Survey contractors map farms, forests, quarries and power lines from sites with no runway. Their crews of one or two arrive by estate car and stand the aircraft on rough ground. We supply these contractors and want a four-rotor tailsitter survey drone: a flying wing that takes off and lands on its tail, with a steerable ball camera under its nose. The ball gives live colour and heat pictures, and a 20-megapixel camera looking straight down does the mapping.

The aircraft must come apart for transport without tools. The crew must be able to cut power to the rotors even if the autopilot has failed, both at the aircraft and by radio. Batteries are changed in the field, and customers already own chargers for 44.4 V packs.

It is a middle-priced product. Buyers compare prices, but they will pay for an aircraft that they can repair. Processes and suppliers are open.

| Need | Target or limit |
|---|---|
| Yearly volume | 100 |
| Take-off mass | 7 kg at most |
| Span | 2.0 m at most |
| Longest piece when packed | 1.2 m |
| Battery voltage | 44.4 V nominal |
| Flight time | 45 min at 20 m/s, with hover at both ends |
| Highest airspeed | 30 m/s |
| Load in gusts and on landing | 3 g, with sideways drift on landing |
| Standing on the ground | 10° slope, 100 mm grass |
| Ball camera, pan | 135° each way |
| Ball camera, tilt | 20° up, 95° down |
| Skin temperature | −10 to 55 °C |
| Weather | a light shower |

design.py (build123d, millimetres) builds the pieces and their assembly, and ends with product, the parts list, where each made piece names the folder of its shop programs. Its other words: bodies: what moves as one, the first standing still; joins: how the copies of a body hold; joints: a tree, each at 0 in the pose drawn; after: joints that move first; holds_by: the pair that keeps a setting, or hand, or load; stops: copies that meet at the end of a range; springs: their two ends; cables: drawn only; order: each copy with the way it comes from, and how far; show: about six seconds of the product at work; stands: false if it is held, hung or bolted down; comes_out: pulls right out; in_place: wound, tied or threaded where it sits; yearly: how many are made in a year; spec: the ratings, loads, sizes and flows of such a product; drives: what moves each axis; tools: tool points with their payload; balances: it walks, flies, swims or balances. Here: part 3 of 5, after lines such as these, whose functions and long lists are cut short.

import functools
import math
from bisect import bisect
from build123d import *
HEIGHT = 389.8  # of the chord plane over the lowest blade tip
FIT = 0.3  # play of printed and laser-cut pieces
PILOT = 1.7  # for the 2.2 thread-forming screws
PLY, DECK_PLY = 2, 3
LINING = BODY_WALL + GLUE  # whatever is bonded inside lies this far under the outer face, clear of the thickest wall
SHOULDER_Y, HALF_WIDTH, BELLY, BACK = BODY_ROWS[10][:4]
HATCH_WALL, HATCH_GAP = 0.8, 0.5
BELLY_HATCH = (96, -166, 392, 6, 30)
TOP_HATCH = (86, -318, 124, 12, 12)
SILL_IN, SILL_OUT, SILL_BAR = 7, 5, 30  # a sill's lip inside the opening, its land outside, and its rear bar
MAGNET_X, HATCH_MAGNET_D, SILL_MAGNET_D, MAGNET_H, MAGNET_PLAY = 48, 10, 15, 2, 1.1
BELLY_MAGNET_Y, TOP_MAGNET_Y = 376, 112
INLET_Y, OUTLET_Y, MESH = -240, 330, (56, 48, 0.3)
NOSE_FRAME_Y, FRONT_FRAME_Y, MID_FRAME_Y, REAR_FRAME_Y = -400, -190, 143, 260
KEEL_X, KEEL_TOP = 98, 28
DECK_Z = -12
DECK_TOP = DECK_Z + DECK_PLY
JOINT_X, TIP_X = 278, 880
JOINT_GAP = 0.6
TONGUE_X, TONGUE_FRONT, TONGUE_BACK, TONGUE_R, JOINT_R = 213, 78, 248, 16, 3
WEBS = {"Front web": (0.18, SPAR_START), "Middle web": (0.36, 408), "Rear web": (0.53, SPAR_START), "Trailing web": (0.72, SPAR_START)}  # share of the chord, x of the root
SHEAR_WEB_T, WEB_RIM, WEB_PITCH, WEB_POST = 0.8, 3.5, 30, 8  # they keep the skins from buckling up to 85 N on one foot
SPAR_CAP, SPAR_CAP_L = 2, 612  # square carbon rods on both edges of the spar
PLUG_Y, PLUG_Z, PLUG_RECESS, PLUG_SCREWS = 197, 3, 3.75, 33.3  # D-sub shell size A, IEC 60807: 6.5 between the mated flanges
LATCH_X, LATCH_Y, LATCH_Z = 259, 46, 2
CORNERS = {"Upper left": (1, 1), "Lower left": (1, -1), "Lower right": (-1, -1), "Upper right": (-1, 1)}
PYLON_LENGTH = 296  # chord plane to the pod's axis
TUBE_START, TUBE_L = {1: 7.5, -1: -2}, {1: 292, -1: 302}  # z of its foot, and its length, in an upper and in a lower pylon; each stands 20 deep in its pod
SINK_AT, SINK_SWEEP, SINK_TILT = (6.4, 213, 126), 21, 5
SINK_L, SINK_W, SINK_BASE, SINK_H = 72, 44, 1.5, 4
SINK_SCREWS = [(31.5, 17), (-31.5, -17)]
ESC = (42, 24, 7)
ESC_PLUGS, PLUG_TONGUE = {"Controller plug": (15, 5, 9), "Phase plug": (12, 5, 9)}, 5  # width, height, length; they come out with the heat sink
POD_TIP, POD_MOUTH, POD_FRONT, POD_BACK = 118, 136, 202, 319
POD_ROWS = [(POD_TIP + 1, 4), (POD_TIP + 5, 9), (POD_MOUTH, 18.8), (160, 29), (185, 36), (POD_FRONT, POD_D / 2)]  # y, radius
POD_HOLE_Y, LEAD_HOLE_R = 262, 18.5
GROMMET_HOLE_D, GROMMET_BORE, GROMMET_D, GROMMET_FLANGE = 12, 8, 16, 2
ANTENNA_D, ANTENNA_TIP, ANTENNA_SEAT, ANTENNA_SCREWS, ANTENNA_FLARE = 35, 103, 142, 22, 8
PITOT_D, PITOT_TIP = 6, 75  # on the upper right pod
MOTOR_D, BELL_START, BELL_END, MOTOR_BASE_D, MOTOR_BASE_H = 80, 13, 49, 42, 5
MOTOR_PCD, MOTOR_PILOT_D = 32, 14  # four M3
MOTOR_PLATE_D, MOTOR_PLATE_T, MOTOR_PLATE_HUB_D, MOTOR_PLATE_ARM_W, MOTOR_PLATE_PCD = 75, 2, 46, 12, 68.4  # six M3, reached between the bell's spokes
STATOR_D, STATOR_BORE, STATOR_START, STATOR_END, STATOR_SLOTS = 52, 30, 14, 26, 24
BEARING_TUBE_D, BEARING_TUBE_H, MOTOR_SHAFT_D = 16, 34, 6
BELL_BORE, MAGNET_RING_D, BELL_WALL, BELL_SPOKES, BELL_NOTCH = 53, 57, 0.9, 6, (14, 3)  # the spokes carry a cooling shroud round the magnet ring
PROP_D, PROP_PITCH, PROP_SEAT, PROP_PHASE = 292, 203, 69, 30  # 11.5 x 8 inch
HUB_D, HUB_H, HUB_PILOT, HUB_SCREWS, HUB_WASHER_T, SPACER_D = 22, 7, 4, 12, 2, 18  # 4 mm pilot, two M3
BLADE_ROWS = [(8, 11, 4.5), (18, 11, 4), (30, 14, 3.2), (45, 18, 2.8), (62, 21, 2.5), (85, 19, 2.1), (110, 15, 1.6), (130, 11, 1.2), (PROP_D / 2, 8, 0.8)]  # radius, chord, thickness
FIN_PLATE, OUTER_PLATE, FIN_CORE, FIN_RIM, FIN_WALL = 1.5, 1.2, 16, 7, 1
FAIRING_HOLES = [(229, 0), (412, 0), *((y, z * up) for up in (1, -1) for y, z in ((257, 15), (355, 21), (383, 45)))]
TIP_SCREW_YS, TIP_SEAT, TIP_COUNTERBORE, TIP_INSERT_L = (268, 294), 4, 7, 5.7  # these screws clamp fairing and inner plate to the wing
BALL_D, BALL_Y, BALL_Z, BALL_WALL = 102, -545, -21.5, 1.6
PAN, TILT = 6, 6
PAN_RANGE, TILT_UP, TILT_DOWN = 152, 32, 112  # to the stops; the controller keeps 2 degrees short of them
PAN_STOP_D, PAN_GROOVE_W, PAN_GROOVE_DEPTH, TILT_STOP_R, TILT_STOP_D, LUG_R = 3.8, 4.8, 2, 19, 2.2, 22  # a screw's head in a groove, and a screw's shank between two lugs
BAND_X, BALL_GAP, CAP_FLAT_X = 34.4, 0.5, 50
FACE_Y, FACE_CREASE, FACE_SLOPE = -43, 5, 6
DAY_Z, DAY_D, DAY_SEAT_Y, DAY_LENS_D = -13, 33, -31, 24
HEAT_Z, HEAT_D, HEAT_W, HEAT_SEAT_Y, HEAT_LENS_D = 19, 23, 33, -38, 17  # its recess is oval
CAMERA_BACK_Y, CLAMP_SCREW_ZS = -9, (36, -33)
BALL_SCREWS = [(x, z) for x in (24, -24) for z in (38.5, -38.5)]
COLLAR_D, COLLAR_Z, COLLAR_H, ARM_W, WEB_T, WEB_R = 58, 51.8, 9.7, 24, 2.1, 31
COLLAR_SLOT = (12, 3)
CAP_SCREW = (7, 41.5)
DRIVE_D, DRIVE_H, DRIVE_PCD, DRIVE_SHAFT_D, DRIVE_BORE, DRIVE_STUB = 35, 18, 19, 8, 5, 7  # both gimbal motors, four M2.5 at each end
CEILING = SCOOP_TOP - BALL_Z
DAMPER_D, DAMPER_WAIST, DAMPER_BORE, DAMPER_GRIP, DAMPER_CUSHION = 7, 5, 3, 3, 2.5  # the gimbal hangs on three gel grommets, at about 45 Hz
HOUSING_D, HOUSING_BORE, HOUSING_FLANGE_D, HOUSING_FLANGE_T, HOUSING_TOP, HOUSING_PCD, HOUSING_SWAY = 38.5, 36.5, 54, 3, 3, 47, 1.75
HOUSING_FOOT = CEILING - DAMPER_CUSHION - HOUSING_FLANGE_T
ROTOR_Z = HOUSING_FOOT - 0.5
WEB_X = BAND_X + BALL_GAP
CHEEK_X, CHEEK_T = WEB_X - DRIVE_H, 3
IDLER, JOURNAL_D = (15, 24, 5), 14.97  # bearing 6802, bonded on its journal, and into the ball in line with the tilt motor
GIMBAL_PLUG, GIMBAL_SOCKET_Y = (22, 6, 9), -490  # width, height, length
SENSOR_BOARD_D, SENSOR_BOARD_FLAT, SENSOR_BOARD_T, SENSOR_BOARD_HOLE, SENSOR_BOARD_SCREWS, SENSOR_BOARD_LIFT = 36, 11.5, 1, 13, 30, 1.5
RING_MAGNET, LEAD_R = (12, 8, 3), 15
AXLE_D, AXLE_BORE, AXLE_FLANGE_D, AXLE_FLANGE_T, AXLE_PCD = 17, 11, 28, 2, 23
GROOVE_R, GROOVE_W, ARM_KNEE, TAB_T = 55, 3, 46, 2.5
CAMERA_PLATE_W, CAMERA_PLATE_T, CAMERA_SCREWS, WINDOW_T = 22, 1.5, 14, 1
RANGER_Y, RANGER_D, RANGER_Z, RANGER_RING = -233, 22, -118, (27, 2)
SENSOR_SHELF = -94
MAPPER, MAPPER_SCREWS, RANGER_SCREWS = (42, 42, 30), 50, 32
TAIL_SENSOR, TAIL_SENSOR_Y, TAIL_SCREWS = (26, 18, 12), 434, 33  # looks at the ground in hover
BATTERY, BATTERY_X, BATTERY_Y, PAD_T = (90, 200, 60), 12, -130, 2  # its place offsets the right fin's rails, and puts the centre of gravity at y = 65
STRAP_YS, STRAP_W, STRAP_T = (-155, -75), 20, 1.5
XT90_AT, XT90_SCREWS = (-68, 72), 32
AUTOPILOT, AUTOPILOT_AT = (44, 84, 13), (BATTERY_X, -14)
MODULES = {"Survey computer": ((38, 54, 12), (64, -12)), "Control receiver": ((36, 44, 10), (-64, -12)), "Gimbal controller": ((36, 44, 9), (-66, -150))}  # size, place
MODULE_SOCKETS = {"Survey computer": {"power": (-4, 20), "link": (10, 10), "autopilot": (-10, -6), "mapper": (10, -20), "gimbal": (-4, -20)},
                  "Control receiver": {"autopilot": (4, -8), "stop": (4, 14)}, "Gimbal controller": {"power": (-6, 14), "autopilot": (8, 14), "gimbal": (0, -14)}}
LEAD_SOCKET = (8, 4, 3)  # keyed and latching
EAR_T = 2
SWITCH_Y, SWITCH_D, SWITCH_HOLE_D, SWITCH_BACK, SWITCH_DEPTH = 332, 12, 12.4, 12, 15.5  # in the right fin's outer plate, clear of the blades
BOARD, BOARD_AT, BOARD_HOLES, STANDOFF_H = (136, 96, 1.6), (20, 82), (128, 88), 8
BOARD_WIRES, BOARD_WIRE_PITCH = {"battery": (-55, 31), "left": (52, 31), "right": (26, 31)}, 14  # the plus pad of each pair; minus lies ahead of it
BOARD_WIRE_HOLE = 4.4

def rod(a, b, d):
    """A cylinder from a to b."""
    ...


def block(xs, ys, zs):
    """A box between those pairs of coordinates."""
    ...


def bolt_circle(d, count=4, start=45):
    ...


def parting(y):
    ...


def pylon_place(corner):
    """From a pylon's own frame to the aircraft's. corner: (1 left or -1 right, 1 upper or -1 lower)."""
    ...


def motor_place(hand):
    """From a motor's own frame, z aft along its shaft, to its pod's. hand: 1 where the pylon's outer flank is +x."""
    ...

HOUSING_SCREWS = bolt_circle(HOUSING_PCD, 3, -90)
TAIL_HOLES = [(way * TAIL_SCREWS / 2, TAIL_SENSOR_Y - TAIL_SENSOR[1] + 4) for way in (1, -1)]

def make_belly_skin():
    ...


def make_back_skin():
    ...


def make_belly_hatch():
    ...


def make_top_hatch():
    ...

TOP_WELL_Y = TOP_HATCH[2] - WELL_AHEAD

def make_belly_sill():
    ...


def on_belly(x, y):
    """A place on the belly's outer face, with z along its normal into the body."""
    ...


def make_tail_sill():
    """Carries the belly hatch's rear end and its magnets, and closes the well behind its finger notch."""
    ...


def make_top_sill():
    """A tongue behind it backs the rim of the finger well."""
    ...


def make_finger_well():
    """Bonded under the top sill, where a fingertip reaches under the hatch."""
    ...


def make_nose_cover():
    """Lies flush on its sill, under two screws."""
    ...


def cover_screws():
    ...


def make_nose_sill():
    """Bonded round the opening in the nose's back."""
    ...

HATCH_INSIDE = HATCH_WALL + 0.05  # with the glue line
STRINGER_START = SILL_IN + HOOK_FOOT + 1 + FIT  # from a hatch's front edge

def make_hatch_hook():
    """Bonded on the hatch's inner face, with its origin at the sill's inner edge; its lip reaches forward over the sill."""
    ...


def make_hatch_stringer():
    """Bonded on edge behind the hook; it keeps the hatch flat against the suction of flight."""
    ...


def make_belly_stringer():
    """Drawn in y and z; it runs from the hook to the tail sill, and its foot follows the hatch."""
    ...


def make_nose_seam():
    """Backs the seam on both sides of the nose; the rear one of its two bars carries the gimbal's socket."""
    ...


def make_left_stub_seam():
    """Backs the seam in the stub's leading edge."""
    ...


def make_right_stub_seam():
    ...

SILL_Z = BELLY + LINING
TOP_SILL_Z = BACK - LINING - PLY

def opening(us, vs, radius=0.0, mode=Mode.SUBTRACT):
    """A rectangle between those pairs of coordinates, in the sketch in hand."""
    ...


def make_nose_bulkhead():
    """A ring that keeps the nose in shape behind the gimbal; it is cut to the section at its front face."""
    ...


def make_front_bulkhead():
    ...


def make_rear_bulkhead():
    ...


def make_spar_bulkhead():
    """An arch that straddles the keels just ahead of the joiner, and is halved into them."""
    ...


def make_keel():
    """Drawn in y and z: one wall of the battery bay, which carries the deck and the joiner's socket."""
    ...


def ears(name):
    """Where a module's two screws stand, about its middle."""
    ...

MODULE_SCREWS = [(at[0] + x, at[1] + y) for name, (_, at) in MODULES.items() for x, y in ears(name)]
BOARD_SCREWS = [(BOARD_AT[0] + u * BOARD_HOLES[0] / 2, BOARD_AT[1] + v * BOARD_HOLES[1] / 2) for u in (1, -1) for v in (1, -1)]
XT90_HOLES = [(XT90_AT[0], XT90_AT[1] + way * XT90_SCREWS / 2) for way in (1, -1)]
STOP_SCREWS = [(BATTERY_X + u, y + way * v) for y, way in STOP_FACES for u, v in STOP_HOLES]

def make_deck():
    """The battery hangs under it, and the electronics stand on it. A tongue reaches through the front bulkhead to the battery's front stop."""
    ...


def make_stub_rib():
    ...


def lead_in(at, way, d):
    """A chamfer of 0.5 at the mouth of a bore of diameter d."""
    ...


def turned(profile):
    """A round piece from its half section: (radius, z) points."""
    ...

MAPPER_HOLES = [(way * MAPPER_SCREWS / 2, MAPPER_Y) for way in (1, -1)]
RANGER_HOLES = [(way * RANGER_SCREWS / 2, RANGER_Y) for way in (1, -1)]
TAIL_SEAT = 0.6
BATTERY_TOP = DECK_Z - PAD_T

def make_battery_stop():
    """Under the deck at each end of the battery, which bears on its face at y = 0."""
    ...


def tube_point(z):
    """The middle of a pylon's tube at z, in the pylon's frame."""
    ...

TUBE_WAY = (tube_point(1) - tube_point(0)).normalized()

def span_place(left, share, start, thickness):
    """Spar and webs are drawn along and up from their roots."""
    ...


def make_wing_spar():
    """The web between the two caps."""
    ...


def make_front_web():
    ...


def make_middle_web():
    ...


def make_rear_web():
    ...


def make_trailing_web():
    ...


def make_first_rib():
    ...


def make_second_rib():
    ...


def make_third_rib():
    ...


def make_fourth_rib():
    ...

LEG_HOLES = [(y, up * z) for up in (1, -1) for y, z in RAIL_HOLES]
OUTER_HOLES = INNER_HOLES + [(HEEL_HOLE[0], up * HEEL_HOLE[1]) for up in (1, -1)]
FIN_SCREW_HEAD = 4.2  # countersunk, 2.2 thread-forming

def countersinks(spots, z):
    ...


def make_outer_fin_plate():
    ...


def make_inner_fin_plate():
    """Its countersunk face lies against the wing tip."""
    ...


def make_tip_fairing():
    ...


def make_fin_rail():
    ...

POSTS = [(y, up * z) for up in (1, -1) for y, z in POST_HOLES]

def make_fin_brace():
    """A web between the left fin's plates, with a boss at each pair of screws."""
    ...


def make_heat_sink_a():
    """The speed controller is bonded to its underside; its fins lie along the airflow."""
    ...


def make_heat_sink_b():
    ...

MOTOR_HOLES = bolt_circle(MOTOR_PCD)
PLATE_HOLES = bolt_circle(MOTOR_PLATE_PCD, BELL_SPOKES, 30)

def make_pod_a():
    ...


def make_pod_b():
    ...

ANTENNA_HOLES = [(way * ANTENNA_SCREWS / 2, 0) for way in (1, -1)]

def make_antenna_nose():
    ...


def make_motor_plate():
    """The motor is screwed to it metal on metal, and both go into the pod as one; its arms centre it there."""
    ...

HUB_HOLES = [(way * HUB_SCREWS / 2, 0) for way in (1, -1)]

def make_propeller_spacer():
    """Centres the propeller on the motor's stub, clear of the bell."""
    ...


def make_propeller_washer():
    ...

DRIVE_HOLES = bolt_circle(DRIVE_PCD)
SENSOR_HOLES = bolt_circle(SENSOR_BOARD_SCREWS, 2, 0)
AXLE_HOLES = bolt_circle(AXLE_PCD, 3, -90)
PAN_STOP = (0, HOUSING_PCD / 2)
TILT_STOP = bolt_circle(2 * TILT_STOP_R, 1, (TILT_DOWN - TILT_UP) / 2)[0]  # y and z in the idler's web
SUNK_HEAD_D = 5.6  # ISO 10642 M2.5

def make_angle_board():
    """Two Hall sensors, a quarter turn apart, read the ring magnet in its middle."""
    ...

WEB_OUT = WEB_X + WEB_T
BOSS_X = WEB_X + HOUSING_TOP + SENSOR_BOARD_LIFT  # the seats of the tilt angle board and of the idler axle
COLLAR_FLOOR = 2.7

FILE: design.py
def make_yoke():
    """Collar, arms and webs in one; the leads lie in a groove on the side toward the ball."""
    with BuildPart() as yoke:
        with BuildSketch(Plane.XZ):
            half = [(WEB_OUT, 0), (WEB_OUT, ARM_KNEE), (COLLAR_D / 2 - 3, ROTOR_Z)]
            Polygon(*half, *((-x, z) for x, z in half[::-1]), align=None)
        extrude(amount=ARM_W / 2, both=True)
        add(Solid.make_sphere(COLLAR_Z, angle1=-90) & block((-WEB_X, WEB_X), (-60, 60), (-5, 60)), mode=Mode.SUBTRACT)
        add(turned([(0, COLLAR_Z), (COLLAR_D / 2 - 0.6, COLLAR_Z), (COLLAR_D / 2, COLLAR_Z + 0.6), (COLLAR_D / 2, COLLAR_Z + COLLAR_H), (HOUSING_FLANGE_D / 2 + 0.7, COLLAR_Z + COLLAR_H),
                    (HOUSING_FLANGE_D / 2 + 0.7, ROTOR_Z), (0, ROTOR_Z)]))
        add([rod((way * WEB_X, 0, 0), (way * WEB_OUT, 0, 0), 2 * WEB_R) for way in (1, -1)])
        add([rod((WEB_OUT, y, z), (BOSS_X, y, z), 5.5) for y, z in SENSOR_HOLES] + [rod((-WEB_OUT, *at), (-BOSS_X, *at), d) for at, d in (((0, 0), AXLE_FLANGE_D + 1), (TILT_STOP, 7))])
        with BuildSketch(Plane.XY.offset(ROTOR_Z)):
            reach = PAN_RANGE - math.degrees((PAN_GROOVE_W - PAN_STOP_D) / HOUSING_PCD)
            SlotArc(CenterArc((0, 0), HOUSING_PCD / 2, 90 - reach, 2 * reach, mode=Mode.PRIVATE), PAN_GROOVE_W)  # its ends are the pan stops
        extrude(amount=-PAN_GROOVE_DEPTH, mode=Mode.SUBTRACT)
        add(block((-COLLAR_SLOT[0] / 2, COLLAR_SLOT[0] / 2), (-COLLAR_D, -PAN_STOP[1]), (COLLAR_Z + COLLAR_H - COLLAR_SLOT[1], CEILING)), mode=Mode.SUBTRACT)
        with BuildSketch(Plane.XZ):
            Circle(GROOVE_R)
            opening((-60, 60), (-60, LEAD_R - 2), mode=Mode.SUBTRACT)
            opening((-60, 0), (0, AXLE_FLANGE_D / 2 + 4), mode=Mode.SUBTRACT)
        extrude(amount=GROOVE_W / 2, both=True, mode=Mode.SUBTRACT)
        with Locations(*(Location((x, y, ARM_KNEE), (180, 0, 0)) for x, y in DRIVE_HOLES)):
            CounterBoreHole(1.4, 2.7, ROTOR_Z - ARM_KNEE - COLLAR_FLOOR, ROTOR_Z - ARM_KNEE)
        add(rod((0, 0, ARM_KNEE), (0, 0, ROTOR_Z), 10), mode=Mode.SUBTRACT)
        with BuildSketch(Plane.YZ.offset(WEB_X)):
            with Locations((0, -WEB_R)):
                SlotCenterToCenter(2 * WEB_R, DRIVE_SHAFT_D + 0.6, rotation=90)  # lets the tilt motor's shaft in from below
            with Locations(*DRIVE_HOLES):
                Circle(1.4)
            with Locations(*SENSOR_HOLES):
                Circle(0.8)
        extrude(amount=6, mode=Mode.SUBTRACT)
        add([rod((-WEB_X, y, z), (-BOSS_X, y, z), d) for y, z, d in [(0, 0, AXLE_D + FIT)] + [(*at, PILOT) for at in [*AXLE_HOLES, TILT_STOP]]], mode=Mode.SUBTRACT)
        add([lead_in((-BOSS_X, 0, 0), (1, 0, 0), AXLE_D + FIT)], mode=Mode.SUBTRACT)
        add([rod((way * WEB_OUT, way * CAP_SCREW[0], CAP_SCREW[1]), (way * (WEB_OUT - 8), way * CAP_SCREW[0], CAP_SCREW[1]), PILOT) for way in (1, -1)], mode=Mode.SUBTRACT)
    return yoke.part


def make_side_cap():
    """Fits over a web of the yoke; its tab covers the groove in the arm."""
    with BuildPart() as cap:
        Sphere(BALL_D / 2, rotation=(0, 90, 0))
        add(block((WEB_X, CAP_FLAT_X), (-60, 60), (-60, 60)), mode=Mode.INTERSECT)
        with BuildSketch(Plane.YZ.offset(WEB_OUT)):
            opening((-ARM_W / 2, ARM_W / 2), (20, ARM_KNEE), 3, Mode.ADD)
        extrude(amount=TAB_T)
        add(Rot(0, 90, 0) * Solid.make_sphere(BALL_D / 2 - BALL_WALL) & rod((0, 0, 0), (CAP_FLAT_X - BALL_WALL, 0, 0), 2 * WEB_R - 2), mode=Mode.SUBTRACT)
        add([rod((WEB_X, 0, 0), (WEB_OUT, 0, 0), 2 * (WEB_R + FIT)), lead_in((WEB_X, 0, 0), (1, 0, 0), 2 * (WEB_R + FIT)), block((WEB_X, WEB_OUT), (-ARM_W / 2 - FIT, ARM_W / 2 + FIT), (0, 60))], mode=Mode.SUBTRACT)
        with Locations(Plane.YZ):
            countersinks([CAP_SCREW], WEB_OUT + TAB_T)
    return cap.part


BEARING_X = -BAND_X + 0.5  # the outer side of the idler bearing
AXLE_SHOULDER = AXLE_FLANGE_T + BOSS_X + BEARING_X
AXLE_L = AXLE_SHOULDER + IDLER[2]
AXLE_PROFILE = [(AXLE_BORE / 2 + 0.5, 0), (AXLE_FLANGE_D / 2, 0), (AXLE_FLANGE_D / 2, AXLE_FLANGE_T), (AXLE_D / 2, AXLE_FLANGE_T), (AXLE_D / 2, AXLE_SHOULDER), (JOURNAL_D / 2, AXLE_SHOULDER),
                (JOURNAL_D / 2, AXLE_L - 0.4), (JOURNAL_D / 2 - 0.4, AXLE_L), (AXLE_BORE / 2, AXLE_L), (AXLE_BORE / 2, 0.5)]


def make_idler_axle():
    """Hollow, for the cameras' lead."""
    with BuildPart() as axle:
        add(turned(AXLE_PROFILE))
        add([rod((x, y, 0), (x, y, AXLE_FLANGE_T), 2.4) for x, y in AXLE_HOLES], mode=Mode.SUBTRACT)
    return axle.part


def ball_form(inward):
    """The ball with its two facets in front."""
    run = 50 * math.tan(math.radians(FACE_SLOPE))
    with BuildPart() as ball:
        Sphere(BALL_D / 2 - inward, rotation=(0, 90, 0))
        with BuildSketch(Plane.YZ):
            y = FACE_Y + inward
            Polygon((-60, FACE_CREASE - 50), (y + run, FACE_CREASE - 50), (y, FACE_CREASE), (y + run, FACE_CREASE + 50), (-60, FACE_CREASE + 50), align=None)
        extrude(amount=60, both=True, mode=Mode.SUBTRACT)
    return ball.part


def ball_half(way, ribs):
    """The front (-1) or rear (1) half of the band, with those ribs and bosses inside it."""
    with BuildPart() as hollow:
        add(ball_form(BALL_WALL))
        add(ribs + [rod((x, 0, z), (x, way * (9 if way < 0 else 40), z), 8.6) for x, z in BALL_SCREWS], mode=Mode.SUBTRACT)
    with BuildPart() as half:
        add(ball_form(0))
        add(block((-BAND_X, BAND_X), (0, way * 60), (-60, 60)), mode=Mode.INTERSECT)
        add(hollow.part, mode=Mode.SUBTRACT)
    return half.part


EYES = [(DAY_Z, DAY_D, DAY_SEAT_Y, DAY_LENS_D), (HEAT_Z, HEAT_D, HEAT_SEAT_Y, HEAT_LENS_D)]
BALL_SCREW_Y, BALL_SPIGOT_D = 3.5, 5
BALL_SEAT_L, BALL_SEAT_DEPTH, BALL_SCREW_HOLE_D = 6, 1.2, 2.8


def oval_recess(wall):
    with BuildPart() as recess:
        with BuildSketch(Plane.XZ.offset(-HEAT_SEAT_Y - wall)):
            with Locations((0, HEAT_Z)):
                SlotOverall(HEAT_W + 2 * wall, HEAT_D + 2 * wall)
        extrude(amount=BALL_D / 4)
    return recess.part


def make_front_shell():
    """Carries the windows, the cameras and, on two cheeks, the tilt motor and the idler bearing."""
    motor, idler = (CHEEK_X - CHEEK_T, CHEEK_X), (BEARING_X, BEARING_X + IDLER[2] + 1.5)
    ribs = [block(motor, (-14, 0), (-60, 60)), block((idler[1] - 2, idler[1]), (-14, 0), (-60, 60))]
    ribs += [rod((0, -60, DAY_Z), (0, DAY_SEAT_Y + WINDOW_T + 2, DAY_Z), DAY_D + 2 * BALL_WALL), oval_recess(WINDOW_T + 1.2)]
    ribs += [rod((0, -60, z), (0, CAMERA_BACK_Y, z), 6) for z in CLAMP_SCREW_ZS]
    with BuildPart() as shell:
        add(ball_half(-1, ribs))
        add([rod((a, 0, 0), (b, 0, 0), 29) for a, b in (motor, idler)] + [rod((x, 0, z), (x, 1, z), BALL_SPIGOT_D) for x, z in BALL_SCREWS])
        lug = TILT_STOP_R * math.cos(math.radians(TILT_UP + TILT_DOWN) / 2) - TILT_STOP_D / 2
        add([block(idler, (-2, lug), (up * (IDLER[1] / 2 + 1), up * LUG_R)) for up in (1, -1)])  # the tilt stops
        add([rod((0, -60, DAY_Z), (0, DAY_SEAT_Y, DAY_Z), DAY_D), oval_recess(0)], mode=Mode.SUBTRACT)
        for z, _, seat, lens in EYES:
            add([rod((0, seat, z), (0, seat + WINDOW_T, z), lens + 3 + FIT), rod((0, seat, z), (0, seat + 6, z), lens + 2 * FIT)], mode=Mode.SUBTRACT)
        add([rod((motor[0], y, z), (motor[1], y, z), d) for y, z, d in [(0, 0, DRIVE_SHAFT_D)] + [(*at, 2.8) for at in DRIVE_HOLES]], mode=Mode.SUBTRACT)
        add([rod((idler[0], 0, 0), (idler[0] + IDLER[2], 0, 0), IDLER[1] + FIT), lead_in((idler[0], 0, 0), (1, 0, 0), IDLER[1] + FIT), rod((idler[0], 0, 0), (idler[1], 0, 0), IDLER[1] - 2)], mode=Mode.SUBTRACT)
        add([rod((x, 1, z), (x, -7.5, z), PILOT) for x, z in BALL_SCREWS] + [rod((0, CAMERA_BACK_Y, z), (0, CAMERA_BACK_Y - 7, z), PILOT) for z in CLAMP_SCREW_ZS], mode=Mode.SUBTRACT)
    return shell.part


def make_rear_shell():
    """The front shell's spigots sit in slots that point at the ball's centre, so that the halves stay concentric however each has shrunk."""
    with BuildPart() as shell:
        add(ball_half(1, []))
        with BuildSketch(Plane.XZ):
            for x, z in BALL_SCREWS:
                with Locations((x, z)):
                    SlotOverall(BALL_SEAT_L, BALL_SPIGOT_D + FIT, rotation=math.degrees(math.atan2(z, x)))
        extrude(amount=-BALL_SEAT_DEPTH, mode=Mode.SUBTRACT)
        for x, z in BALL_SCREWS:
            add([rod((x, 0, z), (x, BALL_SCREW_Y, z), BALL_SCREW_HOLE_D), rod((x, BALL_SCREW_Y, z), (x, 50, z), 5)], mode=Mode.SUBTRACT)
    return shell.part


CAMERA_HOLES = bolt_circle(CAMERA_SCREWS, 2, 90)


def make_camera_plate():
    """Drawn in x and z; it is also the cameras' heat sink."""
    with BuildPart() as plate:
        with BuildSketch() as face:
            opening((-CAMERA_PLATE_W / 2, CAMERA_PLATE_W / 2), (min(CLAMP_SCREW_ZS) - 4, max(CLAMP_SCREW_ZS) + 4), 4, Mode.ADD)
            for z, *_ in EYES:
                with Locations((0, z)):
                    SlotOverall(12, 5, mode=Mode.SUBTRACT)
            with Locations(*((0, z) for z in CLAMP_SCREW_ZS), *((u, z + v) for z, *_ in EYES for u, v in CAMERA_HOLES)):
                Circle(1.2, mode=Mode.SUBTRACT)
        extrude(face.sketch, amount=CAMERA_PLATE_T)
    return plate.part


def make_power_board():
    """Shares the battery's current between the wings, measures it, and makes 12 V and 5 V."""
    with BuildPart() as board:
        with BuildSketch():
            Rectangle(*BOARD[:2])
            with GridLocations(*BOARD_HOLES, 2, 2):
                Circle(1.6, mode=Mode.SUBTRACT)
            with Locations(*((x, y - pole * BOARD_WIRE_PITCH) for x, y in BOARD_WIRES.values() for pole in (0, 1))):
                Circle(BOARD_WIRE_HOLE / 2, mode=Mode.SUBTRACT)
        extrude(amount=BOARD[2])
    return board.part


# ---- Bought parts ----

SCREW_HEADS = {("ISO4762", 2): (3.8, 2), ("ISO4762", 3): (5.5, 3), ("ISO7380", 2.5): (4.7, 1.4), ("ISO7380", 3): (5.7, 1.65), ("ISO10642", 2.5): (SUNK_HEAD_D, 1.55),
               ("TAPPING", 2.2): (4.2, 1.83), ("TAPPING", 2.9): (5.5, 2.41), ("PANHEAD", 2): (3.6, 1.5), ("FORMING", 2.2): (FIN_SCREW_HEAD, 1)}  # across, high


@functools.cache
def make_screw(size):
    kind, sizes = size.split()
    d, length = map(float, sizes.lstrip("M").split("x"))
    r, (across, high) = d / 2, SCREW_HEADS[kind, d]
    tip = [(0, -length), (0.18 * r, -length), (r, 0.8 * d - length)] if kind == "TAPPING" else [(0, -length), (0.76 * r, -length), (r, 0.12 * d - length)]
    head = {"ISO4762": [(r, 0), (across / 2, 0), (across / 2, 0.9 * high), (0.45 * across, high), (0, high)],
            "ISO7380": [(r, 0), (across / 2, 0), (across / 2, 0.15 * high), (0.455 * across, 0.4 * high), (0.35 * across, 0.75 * high), (0.22 * across, high), (0, high)],
            **dict.fromkeys(("TAPPING", "PANHEAD"), [(r, 0), (across / 2, 0), (across / 2, 0.58 * high), (across / 3, high), (0, high)])}.get(kind, [(r, -high), (across / 2, 0), (0, 0)])
    with BuildPart() as screw:
        add(turned(tip + head))
        with BuildSketch(Plane.XY.offset(head[-1][1])):
            RegularPolygon(0.36 * d, 6)
        extrude(amount=-0.55 * high, mode=Mode.SUBTRACT)
    return screw.part


def hexagon(across, bore, height):
    with BuildPart() as piece:
        with BuildSketch():
            RegularPolygon(across / 2, 6, major_radius=False)
            Circle(bore / 2, mode=Mode.SUBTRACT)
        extrude(amount=height)
    return piece.part


def make_lock_nut():
    with BuildPart() as nut:
        add([hexagon(5.5, 3, 2.4), turned([(1.5, 2.4), (2.6, 2.4), (2.2, 4), (1.5, 4)])])
    return nut.part


def make_insert(d, length):
    return turned([(d / 2, -length), (d / 2 + 0.5, -length), (d / 2 + 0.5, 0), (d / 2, 0)])


def disc(d, height, edge=0.15):
    return turned([(0, 0), (d / 2 - edge, 0), (d / 2, edge), (d / 2, height - edge), (d / 2 - edge, height), (0, height)])

def make_motor_stator():
    """Base, bearing tube and hub are aluminium; the leads come down through a notch in the base, well inside the magnet ring."""
    with BuildPart() as stator:
        add(turned([(0, -1.5), (MOTOR_PILOT_D / 2, -1.5), (MOTOR_PILOT_D / 2, 0), (MOTOR_BASE_D / 2, 0), (MOTOR_BASE_D / 2, MOTOR_BASE_H), (BEARING_TUBE_D / 2, MOTOR_BASE_H), (BEARING_TUBE_D / 2, STATOR_START),
                    (STATOR_BORE / 2, STATOR_START), (STATOR_BORE / 2, STATOR_START + 2), (BEARING_TUBE_D / 2, STATOR_START + 2), (BEARING_TUBE_D / 2, BEARING_TUBE_H), (0, BEARING_TUBE_H)]))
        with BuildSketch(Plane.XY.offset(STATOR_START)):
            Circle(STATOR_D / 2)
            Circle(STATOR_BORE / 2, mode=Mode.SUBTRACT)
            with PolarLocations(STATOR_D / 2, STATOR_SLOTS, 180 / STATOR_SLOTS):
                Rectangle(18, 1.5, mode=Mode.SUBTRACT)
        extrude(amount=STATOR_END - STATOR_START)
        add([rod((0, 0, 0), (0, 0, BEARING_TUBE_H), MOTOR_SHAFT_D + 0.06), rod((0, 0, -2), (0, 0, 2), MOTOR_SHAFT_D + 4), rod((0, LEAD_HOLE_R, 0), (0, LEAD_HOLE_R, MOTOR_BASE_H), GROMMET_D + 1),
             *(rod((x, y, 0), (x, y, MOTOR_BASE_H), 3) for x, y in MOTOR_HOLES)], mode=Mode.SUBTRACT)
    return stator.part


BELL_HUB = 7


def make_motor_bell():
    """Only the shaft and the ring round the stack are steel; the rest is aluminium."""
    shaft, hub, spoke, shroud, ring = MOTOR_SHAFT_D / 2, SPACER_D / 2, BELL_END - BELL_NOTCH[1], MOTOR_D / 2 - BELL_WALL, MAGNET_RING_D / 2
    with BuildPart() as bell:
        add(turned([(0, 0.7), (shaft + 1.5, 0.7), (shaft + 1.5, 1.9), (shaft, 1.9), (shaft, BEARING_TUBE_H + 0.1), (shaft + 1.5, BEARING_TUBE_H + 0.1), (shaft + 1.5, BELL_END - BELL_HUB), (hub, BELL_END - BELL_HUB),
                    (hub, spoke), (ring - BELL_WALL, spoke), (ring - BELL_WALL, STATOR_END), (BELL_BORE / 2, STATOR_END), (BELL_BORE / 2, STATOR_START), (ring, STATOR_START), (ring, spoke), (shroud, spoke),
                    (shroud, BELL_START), (MOTOR_D / 2, BELL_START), (MOTOR_D / 2, BELL_END - 0.5), (MOTOR_D / 2 - 0.5, BELL_END), (HUB_PILOT / 2 - 0.02, BELL_END), (HUB_PILOT / 2 - 0.02, BELL_END + 5), (0, BELL_END + 5)]))
        with BuildSketch(Plane.XY.offset(BELL_END)):
            Circle(shroud)
            Circle(hub + 1, mode=Mode.SUBTRACT)
            with PolarLocations(MOTOR_D / 4, BELL_SPOKES, 180 / BELL_SPOKES):
                Rectangle(MOTOR_D / 2, 5, mode=Mode.SUBTRACT)
            with PolarLocations(MOTOR_D / 2, BELL_SPOKES):
                Rectangle(8, BELL_NOTCH[0])
        extrude(amount=-BELL_NOTCH[1], mode=Mode.SUBTRACT)
        add([rod((x, y, BELL_END - BELL_HUB), (x, y, BELL_END), 3) for x, y in HUB_HOLES], mode=Mode.SUBTRACT)
    return bell.part


def make_grommet():
    """With the plate between z = 0 and its thickness below."""
    bore, groove, rim = GROMMET_BORE / 2, GROMMET_HOLE_D / 2, GROMMET_D / 2
    with BuildPart() as grommet:
        add(turned([(bore, GROMMET_FLANGE), (rim, GROMMET_FLANGE), (rim, 0), (groove, 0), (groove, -MOTOR_PLATE_T), (rim, -MOTOR_PLATE_T), (rim, -MOTOR_PLATE_T - GROMMET_FLANGE), (bore, -MOTOR_PLATE_T - GROMMET_FLANGE)]))
        fillet(grommet.edges().filter_by(GeomType.CIRCLE).group_by(SortBy.RADIUS)[-1], 0.4 * GROMMET_FLANGE)
    return grommet.part


DAMPER_H = DAMPER_GRIP + 2 * DAMPER_CUSHION


def make_damper():
    """As it is squeezed between the pan housing's flange, at z = 0, and its screw's head."""
    bore, waist, rim, top = DAMPER_BORE / 2, DAMPER_WAIST / 2, DAMPER_D / 2, DAMPER_H - DAMPER_CUSHION
    return turned([(bore, 0), (rim, 0), (rim, DAMPER_CUSHION), (waist, DAMPER_CUSHION), (waist, top), (rim, top), (rim, DAMPER_H), (bore, DAMPER_H)])


def make_shoulder_screw():
    """Its shoulder seats on the flange, at z = 0, and so sets the damper's squeeze."""
    shoulder, head = DAMPER_BORE / 2, DAMPER_H + 2.4
    with BuildPart() as screw:
        add(turned([(0, -HOUSING_FLANGE_T), (0.76, -HOUSING_FLANGE_T), (1, 0.24 - HOUSING_FLANGE_T), (1, 0), (shoulder, 0), (shoulder, DAMPER_H), (DAMPER_D / 2, DAMPER_H), (DAMPER_D / 2, DAMPER_H + 0.6),
                    (2.2, DAMPER_H + 0.8), (2.2, head), (0, head)]))
        with BuildSketch(Plane.XY.offset(head)):
            RegularPolygon(1, 6, major_radius=False)
        extrude(amount=-1.5, mode=Mode.SUBTRACT)
    return screw.part


def make_propeller(spin):
    """It drives the air along its z. spin: 1 for the left-hand one, which turns anticlockwise as seen from behind."""
    wires = []
    for r, chord, thick in BLADE_ROWS:
        angle = min(math.degrees(math.atan(PROP_PITCH / (2 * math.pi * r))), 1.2 * r)
        section = [(s, -thick * (0.75 * h if side > 0 else -0.25 * h)) for side in (1, -1) for s, h in [(0.96, 0.16), (0.7, 0.68), (0.35, 1), (0.1, 0.68), (0.01, 0.2)][::side]]
        twist = Pos(r, 0, HUB_H / 2) * Rot(-spin * angle, 0, 0)
        points = [(twist * Pos(0, spin * chord * (0.45 - s), z + thick / 4)).position for s, z in section]
        wires.append(Wire([Edge.make_spline(points, parameters=list(range(len(points)))), Edge.make_line(points[-1], points[0])]))
    blade = Solid.make_loft(wires)
    with BuildPart() as propeller:
        add([rod((0, 0, 0), (0, 0, HUB_H), HUB_D), blade, blade.rotate(Axis.Z, 180)])
        add([rod((x, y, -1), (x, y, HUB_H + 1), d) for x, y, d in [(0, 0, HUB_PILOT)] + [(*at, 3.2) for at in HUB_HOLES]], mode=Mode.SUBTRACT)
    return propeller.part


def case(size, holes=(), hole_d=3.2, sockets=()):
    """A small unit in a case, with ears at those holes and sockets in its top."""
    with BuildPart() as unit:
        with BuildSketch():
            RectangleRounded(*size[:2], 2)
        extrude(amount=size[2])
        chamfer(unit.edges().group_by(Axis.Z)[-1], 0.8)
        if holes:
            with BuildSketch():
                SlotCenterPoint((0, 0), holes[0], hole_d + 4)
                with Locations(*holes):
                    Circle(hole_d / 2, mode=Mode.SUBTRACT)
            extrude(amount=EAR_T)
        if sockets:
            with Locations(*((x, y, size[2]) for x, y in sockets)):
                Box(*LEAD_SOCKET, align=(Align.CENTER, Align.CENTER, Align.MAX), mode=Mode.SUBTRACT)
    return unit.part


def make_module(name):
    return case(MODULES[name][0], ears(name), sockets=MODULE_SOCKETS[name].values())


def tongue_of(size, grip=0.0):
    """What a small plug pushes into its socket, along +z. One corner is cut off as its key."""
    with BuildPart() as tongue:
        with BuildSketch() as section:
            Rectangle(size[0] - 1.6 + 2 * grip, size[1] - 1.6 + 2 * grip)
            chamfer(section.vertices().group_by(Axis.X)[-1].sort_by(Axis.Y)[-1], 1)
        extrude(amount=PLUG_TONGUE - 0.5 * bool(grip))
    return tongue.part


def make_plug(size):
    """Its shoulder is z = 0."""
    with BuildPart() as plug:
        add([block((-size[0] / 2, size[0] / 2), (-size[1] / 2, size[1] / 2), (-size[2], 0)), tongue_of(size, XT90_GRIP)])
    return plug.part


ESC_MOUTHS = [Location(Plane((way * ESC[0] / 2, 0, ESC[2] / 2), x_dir=(0, 1, 0), z_dir=(-way, 0, 0))) for way in (1, -1)]  # toward the wing, and toward the motor


def make_speed_controller():
    with BuildPart() as unit:
        add(case(ESC))
        add([place * tongue_of(size) for place, size in zip(ESC_MOUTHS, ESC_PLUGS.values())], mode=Mode.SUBTRACT)
    return unit.part


def make_gimbal_socket():
    with BuildPart() as socket:
        add(block((-GIMBAL_PLUG[0] / 2, GIMBAL_PLUG[0] / 2), (-GIMBAL_PLUG[1] / 2, GIMBAL_PLUG[1] / 2), (0, GIMBAL_PLUG[2])))
        add(tongue_of(GIMBAL_PLUG), mode=Mode.SUBTRACT)
    return socket.part


def make_autopilot():
    with BuildPart() as unit:
        add(case(AUTOPILOT))
        with Locations((0, 0, AUTOPILOT[2])):
            with GridLocations(20, 64, 2, 2):
                Box(12, 4.5, 8, mode=Mode.SUBTRACT)  # keyed sockets
    return unit.part


MAPPER_LENS, MAPPER_SOCKET, RANGER_SOCKET = (26, 16), (12, -6), (-4, -6)


def make_mapping_camera():
    with BuildPart() as camera:
        add(case(MAPPER, bolt_circle(MAPPER_SCREWS, 2, 0), 2.4, [MAPPER_SOCKET]))
        add(turned([(0, 1 - MAPPER_LENS[1]), (8, 2.5 - MAPPER_LENS[1]), (11, -MAPPER_LENS[1]), (MAPPER_LENS[0] / 2, -MAPPER_LENS[1]), (MAPPER_LENS[0] / 2, 0), (0, 0)]))
    return camera.part


def make_rangefinder():
    tip = RANGER_Z - SENSOR_SHELF
    with BuildPart() as finder:
        add(turned([(0, tip + 0.3), (6.5, tip + 1), (7.5, tip), (RANGER_D / 2 - 2, tip), (RANGER_D / 2, tip + 2), (RANGER_D / 2, 0), (0, 0)]))
        add(case((24, 24, 7), bolt_circle(RANGER_SCREWS, 2, 0), 2.4, [RANGER_SOCKET]))
    return finder.part


def make_sensor_ring():
    """Bonded round the rangefinder's barrel, it closes the opening in the belly."""
    d, height = RANGER_RING
    return turned([((RANGER_D + FIT) / 2, 0), (d / 2, 0), (d / 2, 0.8 - height), (d / 2 - 0.8, -height), ((RANGER_D + FIT) / 2, -height)])


def make_landing_sensor():
    """Its two lenses look along +y."""
    with BuildPart() as sensor:
        add(case(TAIL_SENSOR))
        with BuildSketch():
            with Locations((0, 4 - TAIL_SENSOR[1] / 2)):
                SlotCenterToCenter(TAIL_SCREWS, 6)
                with Locations(*bolt_circle(TAIL_SCREWS, 2, 0)):
                    Circle(1.2, mode=Mode.SUBTRACT)
        extrude(amount=EAR_T)
        add([rod((x, TAIL_SENSOR[1] / 2 - 1.5, TAIL_SENSOR[2] / 2), (x, TAIL_SENSOR[1] / 2, TAIL_SENSOR[2] / 2), 8) for x in (6, -6)], mode=Mode.SUBTRACT)
    return sensor.part


def make_antenna():
    """From its seat, along -z; it flares into the nose, and its socket is in the stem behind."""
    length, r, mouth = ANTENNA_SEAT - ANTENNA_TIP, ANTENNA_D / 2, POD_MOUTH - ANTENNA_SEAT - FIT
    with BuildPart() as antenna:
        add(turned([(0, -length), (r - 2, -length), (r, 2 - length), (r, mouth - ANTENNA_FLARE), (POD_ROWS[2][1], mouth), (r, mouth), (r, -0.5), (r - 0.5, 0), (4, 0), (4, 7), (0, 7)]))
        add(block((-2.5, 2.5), (-1.5, 1.5), (7 - LEAD_SOCKET[2], 7)), mode=Mode.SUBTRACT)
        add([rod((x, y, -6), (x, y, 0), 3) for x, y in ANTENNA_HOLES], mode=Mode.SUBTRACT)
    return antenna.part


PITOT_CASE = (14, 22)


def make_pitot():
    """With its pressure sensor and socket behind it, drawn along z like its nose."""
    back = POD_MOUTH + PITOT_CASE[1]
    return turned([(0, PITOT_TIP + 20), (1, PITOT_TIP + 20), (1, PITOT_TIP), (1.5, PITOT_TIP), (PITOT_D / 2, PITOT_TIP + 4), (PITOT_D / 2, POD_MOUTH), (PITOT_CASE[0] / 2, POD_MOUTH),
                   (PITOT_CASE[0] / 2, back), (3, back), (3, back - LEAD_SOCKET[2]), (0, back - LEAD_SOCKET[2])])


PLUG_FLANGE_T, PLUG_BACK = 0.8, 7


def make_wing_connector(male):
    """D-sub 7W2, on the floor of its recess, mating along +z."""
    with BuildPart() as half:
        with BuildSketch():
            RectangleRounded(39.1, 12.5, 1)
            with Locations(*bolt_circle(PLUG_SCREWS, 2, 0)):
                Circle(1.5, mode=Mode.SUBTRACT)
        extrude(amount=PLUG_FLANGE_T)
        add(block((-13.5, 13.5), (-5.3, 5.3), (-PLUG_BACK, 0)))
        with BuildSketch(Plane.XY.offset(PLUG_FLANGE_T)) as shell:
            Trapezoid(25.4, 7.9, 80)
            fillet(shell.vertices(), 2.2)
            if male:
                key = shell.sketch_local
                offset(amount=0.6)
                add(offset(key, 0.1, mode=Mode.PRIVATE), mode=Mode.SUBTRACT)
        extrude(amount=5.8)
    return half.part


XT90, XT90_GRIP = (11, 22, 16), 0.02  # its sprung contacts grip by this much a side


def make_battery_socket():
    """XT90 in a panel flange; it opens along -z."""
    with BuildPart() as socket:
        add(case((XT90[0], XT90[1], 6), bolt_circle(XT90_SCREWS, 2, 90)))
        add(block((-XT90[0] / 2, XT90[0] / 2), (-XT90[1] / 2, XT90[1] / 2), (-XT90[2], 0)))
        add(block((1 - XT90[0] / 2, XT90[0] / 2 - 1), (1 - XT90[1] / 2, XT90[1] / 2 - 1), (-XT90[2], 10 - XT90[2])), mode=Mode.SUBTRACT)
    return socket.part


def make_battery_plug():
    with BuildPart() as plug:
        add(block((-XT90[0] / 2, XT90[0] / 2), (-XT90[1] / 2, XT90[1] / 2), (-XT90[2], 0)))
        add(block(*((1 - size / 2 - XT90_GRIP, size / 2 - 1 + XT90_GRIP) for size in XT90[:2]), (0, 9.5)))
    return plug.part


def make_spar_cap():
    with BuildPart() as cap:
        Box(SPAR_CAP_L, SPAR_CAP, PLY, align=(Align.MIN, Align.CENTER, Align.MIN))
    return cap.part


def make_inlet_mesh():
    with BuildPart() as mesh:
        Box(*MESH, align=(Align.CENTER, Align.CENTER, Align.MIN))
    return mesh.part


def make_battery():
    with BuildPart() as battery:
        Box(*BATTERY, align=(Align.CENTER, Align.CENTER, Align.MAX))
        fillet(battery.edges().filter_by(Axis.Y), 3)
    return battery.part


def make_strap():
    """A loop round battery and deck, in x and z."""
    with BuildPart() as strap:
        with BuildSketch() as loop:
            opening((-BATTERY[0] / 2 - STRAP_T, BATTERY[0] / 2 + STRAP_T), (BATTERY_TOP - BATTERY[2] - STRAP_T, DECK_TOP + STRAP_T), 0.5 + STRAP_T, Mode.ADD)
            opening((-BATTERY[0] / 2, BATTERY[0] / 2), (BATTERY_TOP - BATTERY[2], DECK_TOP), 0.5)
        extrude(loop.sketch, amount=STRAP_W / 2, both=True)
    return strap.part


SWITCH_LUGS = (-2.5, 2.5)


def make_push_switch():
    """Its flat head lies on the fin's plate at z = 0."""
    with BuildPart() as switch:
        add(turned([(0, -SWITCH_BACK), (5, -SWITCH_BACK), (5, -8), (SWITCH_D / 2, -8), (SWITCH_D / 2, 0), (7, 0), (7, 0.7), (6.2, 1.5), (4.6, 1.5), (4.6, 1.1), (4.3, 1.1), (4.3, 1.5), (0, 1.5)]))
        add([block((x - 0.25, x + 0.25), (-1, 1), (-SWITCH_DEPTH, -SWITCH_BACK)) for x in SWITCH_LUGS])
    return switch.part


DRIVE_FLOOR = 4


def make_gimbal_rotor():
    """Its output face is z = 0; the hollow shaft runs through the stator."""
    with BuildPart() as rotor:
        add(turned([(DRIVE_BORE / 2, 0), (DRIVE_D / 2 - 0.4, 0), (DRIVE_D / 2, 0.4), (DRIVE_D / 2, DRIVE_H - DRIVE_FLOOR - 0.4), (DRIVE_D / 2 - 2.5, DRIVE_H - DRIVE_FLOOR - 0.4), (DRIVE_D / 2 - 2.5, DRIVE_FLOOR),
                    (DRIVE_SHAFT_D / 2 - 0.02, DRIVE_FLOOR), (DRIVE_SHAFT_D / 2 - 0.02, DRIVE_H + DRIVE_STUB), (DRIVE_BORE / 2, DRIVE_H + DRIVE_STUB)]))
        add([rod((x, y, 0), (x, y, DRIVE_FLOOR), 2.5) for x, y in DRIVE_HOLES], mode=Mode.SUBTRACT)
    return rotor.part


def make_gimbal_stator():
    with BuildPart() as stator:
        add(turned([(DRIVE_SHAFT_D / 2 + 0.01, DRIVE_FLOOR + 0.1), (6, DRIVE_FLOOR + 0.1), (6, DRIVE_FLOOR + 1), (DRIVE_D / 2 - 3, DRIVE_FLOOR + 1), (DRIVE_D / 2 - 3, DRIVE_H - DRIVE_FLOOR), (DRIVE_D / 2, DRIVE_H - DRIVE_FLOOR),
                    (DRIVE_D / 2, DRIVE_H - 0.4), (DRIVE_D / 2 - 0.4, DRIVE_H), (DRIVE_SHAFT_D / 2 + 0.01, DRIVE_H)]))
        add([rod((x, y, DRIVE_H - DRIVE_FLOOR), (x, y, DRIVE_H), 2.5) for x, y in DRIVE_HOLES], mode=Mode.SUBTRACT)
    return stator.part


def make_camera(eye, side):
    """From its back face along +z, up to its window."""
    _, _, seat, lens = eye
    length = CAMERA_BACK_Y - seat - WINDOW_T - 0.3
    with BuildPart() as camera:
        add(case((side, side, 11)))
        add(turned([(0, 11), (lens / 2, 11), (lens / 2, length), (lens / 2 - 1.5, length), (lens / 2 - 3.5, length - 2), (0, length - 0.8)]))
        add([rod((x, y, 0), (x, y, 4), 2) for x, y in CAMERA_HOLES], mode=Mode.SUBTRACT)
    return camera.part


# ---- Where the copies stand ----


def across(x, way=1):
    """For a piece drawn in y and z, whose thickness runs from x along way."""
    return Location(Plane((x, 0, 0), x_dir=(0, 1, 0), z_dir=(way, 0, 0)))


def sink_place(hand):
    x, y, z = SINK_AT
    return Pos(hand * x, y, z) * Rot(-SINK_SWEEP, 0, 0) * Rot(0, 0, hand * SINK_TILT) * Rot(0, hand * 90, 0)


def spots(places, holes, z, turn=Location()):
    return [place * Pos(u, v, z) * turn for place in places for u, v in holes]


AIR = Pos(0, 0, HEIGHT)
FLIP, FORWARD, AFT = Rot(180, 0, 0), Rot(90, 0, 0), Rot(-90, 0, 0)  # turn z down, forward and aft
SIDES = {"Left": 1, "Right": -1}
LEFT_RIGHT = list(SIDES.values())
HANDS = [left * up for left, up in CORNERS.values()]
PYLONS = [AIR * pylon_place(corner) for corner in CORNERS.values()]
PODS = [place * Pos(0, 0, PYLON_LENGTH) for place in PYLONS]
SINKS = [place * sink_place(hand) for place, hand in zip(PYLONS, HANDS)]
MOTORS = [place * motor_place(hand) for place, hand in zip(PODS, HANDS)]
ROTORS = [place * Rot(0, 0, hand * PROP_PHASE) for place, hand in zip(MOTORS, HANDS)]
PYLON_TUBES = [place * Location(Plane(tube_point(TUBE_START[up]), z_dir=TUBE_WAY)) for place, (_, up) in zip(PYLONS, CORNERS.values())]
CONTROLLERS = [place * Rot(0, 0, 90 - 90 * hand) * FLIP for place, hand in zip(SINKS, HANDS)]
ANTENNAS = [place * AFT * Pos(0, 0, ANTENNA_SEAT) for place in PODS[:2]]

STUB_FACE, TONGUE_FACE = TONGUE_X - JOINT_GAP / 2, TONGUE_X + JOINT_GAP / 2
STUB_PLUGS = [AIR * Pos(0, PLUG_Y, PLUG_Z) * across(left * (STUB_FACE - PLUG_RECESS), left) for left in LEFT_RIGHT]
WING_PLUGS = [AIR * Pos(0, PLUG_Y, PLUG_Z) * across(left * (TONGUE_FACE + PLUG_RECESS), -left) * Rot(0, 0, 180) for left in LEFT_RIGHT]
LATCHES = [AIR * Pos(left * LATCH_X, LATCH_Y, 0) for left in LEFT_RIGHT]
FIN_MIDDLE = TIP_X + FIN_PLATE + FIN_CORE / 2
INNER_PLATES = [AIR * across(left * (TIP_X + FIN_PLATE), -left) for left in LEFT_RIGHT]
OUTER_PLATES = [AIR * across(left * (FIN_MIDDLE + FIN_CORE / 2), left) for left in LEFT_RIGHT]
SWITCH = OUTER_PLATES[1] * Pos(SWITCH_Y, 0, OUTER_PLATE)
TIP_SCREWS = spots([AIR * across(left * (TIP_X + FIN_PLATE + TIP_SEAT), left) for left in LEFT_RIGHT], [(y, 0) for y in TIP_SCREW_YS], 0)

DECK = AIR * Pos(0, 0, DECK_TOP)
HATCH_INSIDES = [AIR * Pos(0, 0, BELLY + HATCH_INSIDE), AIR * Pos(0, 0, BACK - HATCH_INSIDE) * Rot(0, 180, 0)]
MAGNET_SEATS = ([AIR * on_belly(left * MAGNET_X, BELLY_MAGNET_Y) for left in LEFT_RIGHT]  # on the hatches' outer faces, z inward
                + [AIR * Pos(left * MAGNET_X, TOP_MAGNET_Y, BACK) * FLIP for left in LEFT_RIGHT])
HOOKS = [place * Pos(0, hatch[1] + SILL_IN, 0) for place, hatch in zip(HATCH_INSIDES, (BELLY_HATCH, TOP_HATCH))]
GIMBAL_SOCKET = AIR * Pos(0, GIMBAL_SOCKET_Y - GIMBAL_PLUG[2] / 2, parting(GIMBAL_SOCKET_Y) + GIMBAL_PLUG[1] / 2) * AFT
POWER_BOARD = DECK * Pos(*BOARD_AT, STANDOFF_H)
DECK_SCREWS = MODULE_SCREWS + XT90_HOLES

MOUNT = AIR * Pos(0, BALL_Y, BALL_Z)
YOKE = MOUNT * Rot(0, 0, PAN)
BALL = YOKE * Rot(TILT, 0, 0)
HOUSING = MOUNT * Pos(0, 0, HOUSING_FOOT)
DAMPERS = spots([HOUSING], HOUSING_SCREWS, HOUSING_FLANGE_T)
CAPS = [YOKE, YOKE * Rot(0, 0, 180)]
DRIVE_STATORS = [MOUNT * Pos(0, 0, ROTOR_Z), YOKE * across(CHEEK_X)]  # pan, tilt
DRIVE_ROTORS = [YOKE * Pos(0, 0, ROTOR_Z), BALL * across(CHEEK_X)]
ANGLE_BOARDS = [place * Pos(0, 0, DRIVE_H + HOUSING_TOP + SENSOR_BOARD_LIFT) for place in DRIVE_STATORS]
AXLE = YOKE * across(-BOSS_X - AXLE_FLANGE_T)
CAMERAS = [BALL * Pos(0, CAMERA_BACK_Y, z) * FORWARD for z, *_ in EYES]
GYRO_Z = (DAY_Z + HEAT_Z) / 2
CAMERA_PLATE = BALL * Pos(0, CAMERA_BACK_Y + CAMERA_PLATE_T, 0) * FORWARD

# Screws in nylon hold by the thread that they form, and the deck's by their lock nuts. Those in tapped metal go in with thread locker, which is not listed
SCREWS = {  # size, places
    "Motor screw": ("ISO4762 M3x6", spots(MOTORS, MOTOR_HOLES, -MOTOR_PLATE_T, FLIP)),
    "Plate screw": ("ISO7380 M3x6", spots(MOTORS, PLATE_HOLES, 0)),
    "Hub screw": ("ISO4762 M3x35", spots(ROTORS, HUB_HOLES, PROP_SEAT + HUB_H + HUB_WASHER_T)),
    "Sink screw": ("FORMING 2.2x6", [place * Pos(hand * u, v, SINK_BASE) for place, hand in zip(SINKS, HANDS) for u, v in SINK_SCREWS]),
    "Antenna screw": ("ISO7380 M3x6", spots(ANTENNAS, ANTENNA_HOLES, 2)),
    "Tip screw": ("ISO7380 M3x12", TIP_SCREWS),
    "Inner fairing screw": ("FORMING 2.2x6", spots(INNER_PLATES, FAIRING_HOLES, FIN_PLATE)),
    "Outer fairing screw": ("FORMING 2.2x6", spots(OUTER_PLATES, FAIRING_HOLES, OUTER_PLATE)),
    "Inner rail screw": ("FORMING 2.2x6", spots(INNER_PLATES[1:], LEG_HOLES, FIN_PLATE)),
    "Outer rail screw": ("FORMING 2.2x6", spots(OUTER_PLATES[1:], OUTER_HOLES[len(FAIRING_HOLES):], OUTER_PLATE)),
    "Inner post screw": ("FORMING 2.2x6", spots(INNER_PLATES[:1], POSTS, FIN_PLATE)),
    "Outer post screw": ("FORMING 2.2x6", spots(OUTER_PLATES[:1], POSTS, OUTER_PLATE)),
    "Stub plug screw": ("TAPPING 2.2x6.5", spots(STUB_PLUGS, bolt_circle(PLUG_SCREWS, 2, 0), PLUG_FLANGE_T)),
    "Wing plug screw": ("TAPPING 2.2x6.5", spots(WING_PLUGS, bolt_circle(PLUG_SCREWS, 2, 0), PLUG_FLANGE_T)),
    "Deck screw": ("ISO7380 M3x10", spots([DECK], DECK_SCREWS, EAR_T)),
    "Stop screw": ("TAPPING 2.9x9.5", spots([DECK], STOP_SCREWS, 0)),
    "Standoff screw": ("ISO7380 M3x6", spots([DECK], BOARD_SCREWS, -DECK_PLY, FLIP)),
    "Board screw": ("ISO7380 M3x5", spots([DECK], BOARD_SCREWS, STANDOFF_H + BOARD[2])),
    "Belly sensor screw": ("TAPPING 2.2x6.5", spots([AIR], MAPPER_HOLES + RANGER_HOLES, SENSOR_SHELF + EAR_T)),
    "Tail sensor screw": ("TAPPING 2.2x6.5", spots([AIR], TAIL_HOLES, TAIL_SEAT + EAR_T)),
    "Cover screw": ("TAPPING 2.2x6.5", [AIR * place for place in cover_screws()]),
    "Pan stop screw": ("ISO4762 M2x3", spots([HOUSING], [PAN_STOP], 0, FLIP)),
    "Tilt stop screw": ("TAPPING 2.2x9.5", spots([YOKE * across(-BOSS_X)], [TILT_STOP], 0, FLIP)),
    "Pan stator screw": ("ISO10642 M2.5x6", spots(DRIVE_STATORS[:1], DRIVE_HOLES, DRIVE_H + HOUSING_TOP)),
    "Pan rotor screw": ("ISO7380 M2.5x6", spots(DRIVE_ROTORS[:1], DRIVE_HOLES, -COLLAR_FLOOR, FLIP)),
    "Pan board screw": ("ISO4762 M2x4", spots(ANGLE_BOARDS[:1], SENSOR_HOLES, SENSOR_BOARD_T)),
    "Tilt stator screw": ("ISO7380 M2.5x5", spots(DRIVE_STATORS[1:], DRIVE_HOLES, DRIVE_H + WEB_T)),
    "Tilt rotor screw": ("ISO7380 M2.5x6", spots(DRIVE_ROTORS[1:], DRIVE_HOLES, -CHEEK_T, FLIP)),
    "Tilt board screw": ("PANHEAD 2x5", spots(ANGLE_BOARDS[1:], SENSOR_HOLES, SENSOR_BOARD_T)),
    "Axle screw": ("TAPPING 2.2x6.5", spots([AXLE], AXLE_HOLES, 0, FLIP)),
    "Cap screw": ("FORMING 2.2x8", spots([place * across(0) for place in CAPS], [CAP_SCREW], WEB_OUT + TAB_T)),
    "Camera screw": ("ISO4762 M2x4", spots(CAMERAS, CAMERA_HOLES, -CAMERA_PLATE_T, FLIP)),
    "Camera plate screw": ("TAPPING 2.2x6.5", spots([CAMERA_PLATE], [(0, z) for z in CLAMP_SCREW_ZS], 0, FLIP)),
    "Shell screw": ("TAPPING 2.2x9.5", [BALL * Pos(x, BALL_SCREW_Y, z) * AFT for x, z in BALL_SCREWS]),
}


def screws(name):
    size, places = SCREWS[name]
    return [place * make_screw(size) for place in places]


if __name__ == "__main__":
    keel, stub_rib, hook, spar = make_keel(), make_stub_rib(), make_hatch_hook(), make_wing_spar()
    ribs = [make_first_rib(), make_second_rib(), make_third_rib(), make_fourth_rib()]
    webs = {name: [AIR * span_place(left, *WEBS[name], SHEAR_WEB_T) * web for left in LEFT_RIGHT] for name, web in zip(WEBS, (make_front_web(), make_middle_web(), make_rear_web(), make_trailing_web()))}
    belly_stringer, battery_stop, brace, controller = make_belly_stringer(), make_battery_stop(), make_fin_brace(), make_speed_controller()
    pods, sinks, propellers = [make_pod_a(), make_pod_b()], [make_heat_sink_a(), make_heat_sink_b()], [make_propeller(1), make_propeller(-1)]
    antenna_nose, antenna, stator, bell = make_antenna_nose(), make_antenna(), make_motor_stator(), make_motor_bell()
    motor_plate, spacer, washer = make_motor_plate(), make_propeller_spacer(), make_propeller_washer()
    inner_plate, outer_plate, fairing, rail = make_inner_fin_plate(), make_outer_fin_plate(), make_tip_fairing(), make_fin_rail()
    cap, angle_board, nut = make_side_cap(), make_angle_board(), make_lock_nut()
    assembly = Compound(children=[
        AIR * make_belly_skin(),  # Belly skin-1
        AIR * make_back_skin(),  # Back skin-1
        AIR * make_belly_hatch(),  # Belly hatch-1
        AIR * Pos(0, 0, BACK - HATCH_WALL) * make_top_hatch(),  # Top hatch-1
        HATCH_INSIDES[1] * Pos(0, INLET_Y, 0) * make_inlet_mesh(),  # Inlet mesh-1
        AIR * Pos(0, 0, SILL_Z) * make_belly_sill(),  # Belly sill-1
        AIR * make_tail_sill(),  # Tail sill-1
        AIR * Pos(0, 0, TOP_SILL_Z) * make_top_sill(),  # Top sill-1
        AIR * Pos(0, TOP_WELL_Y, TOP_SILL_Z) * make_finger_well(),  # Finger well-1
        AIR * make_nose_sill(),  # Nose sill-1
        AIR * make_nose_cover(),  # Nose cover-1
        AIR * make_nose_seam(),  # Nose seam-1
        AIR * make_left_stub_seam(),  # Left stub seam-1
        AIR * make_right_stub_seam(),  # Right stub seam-1
        *[place * hook for place in HOOKS],  # Hatch hook
        *[HATCH_INSIDES[1] * Pos(0, TOP_HATCH[1] + STRINGER_START, 0) * across(left * MAGNET_X - PLY / 2) * make_hatch_stringer() for left in LEFT_RIGHT],  # Hatch stringer

        *[AIR * across(x - PLY / 2) * belly_stringer for x in (MAGNET_X, 0, -MAGNET_X)],  # Belly stringer
        *[place * Pos(0, 0, HATCH_INSIDE + 0.08) * disc(HATCH_MAGNET_D, MAGNET_H) for place in MAGNET_SEATS],  # Hatch magnet
        *[place * Pos(0, 0, LINING + PLY) * disc(SILL_MAGNET_D, MAGNET_H) for place in MAGNET_SEATS],  # Sill magnet
        AIR * Pos(0, NOSE_FRAME_Y + PLY, 0) * FORWARD * make_nose_bulkhead(),  # Nose bulkhead-1
        AIR * Pos(0, FRONT_FRAME_Y + PLY, 0) * FORWARD * make_front_bulkhead(),  # Front bulkhead-1
        AIR * Pos(0, MID_FRAME_Y + PLY, 0) * FORWARD * make_spar_bulkhead(),  # Spar bulkhead-1
        AIR * Pos(0, REAR_FRAME_Y + PLY, 0) * FORWARD * make_rear_bulkhead(),  # Rear bulkhead-1
        *[AIR * across(x) * keel for x in (KEEL_X, -KEEL_X - PLY)],  # Keel
        AIR * Pos(0, 0, DECK_Z) * make_deck(),  # Deck-1
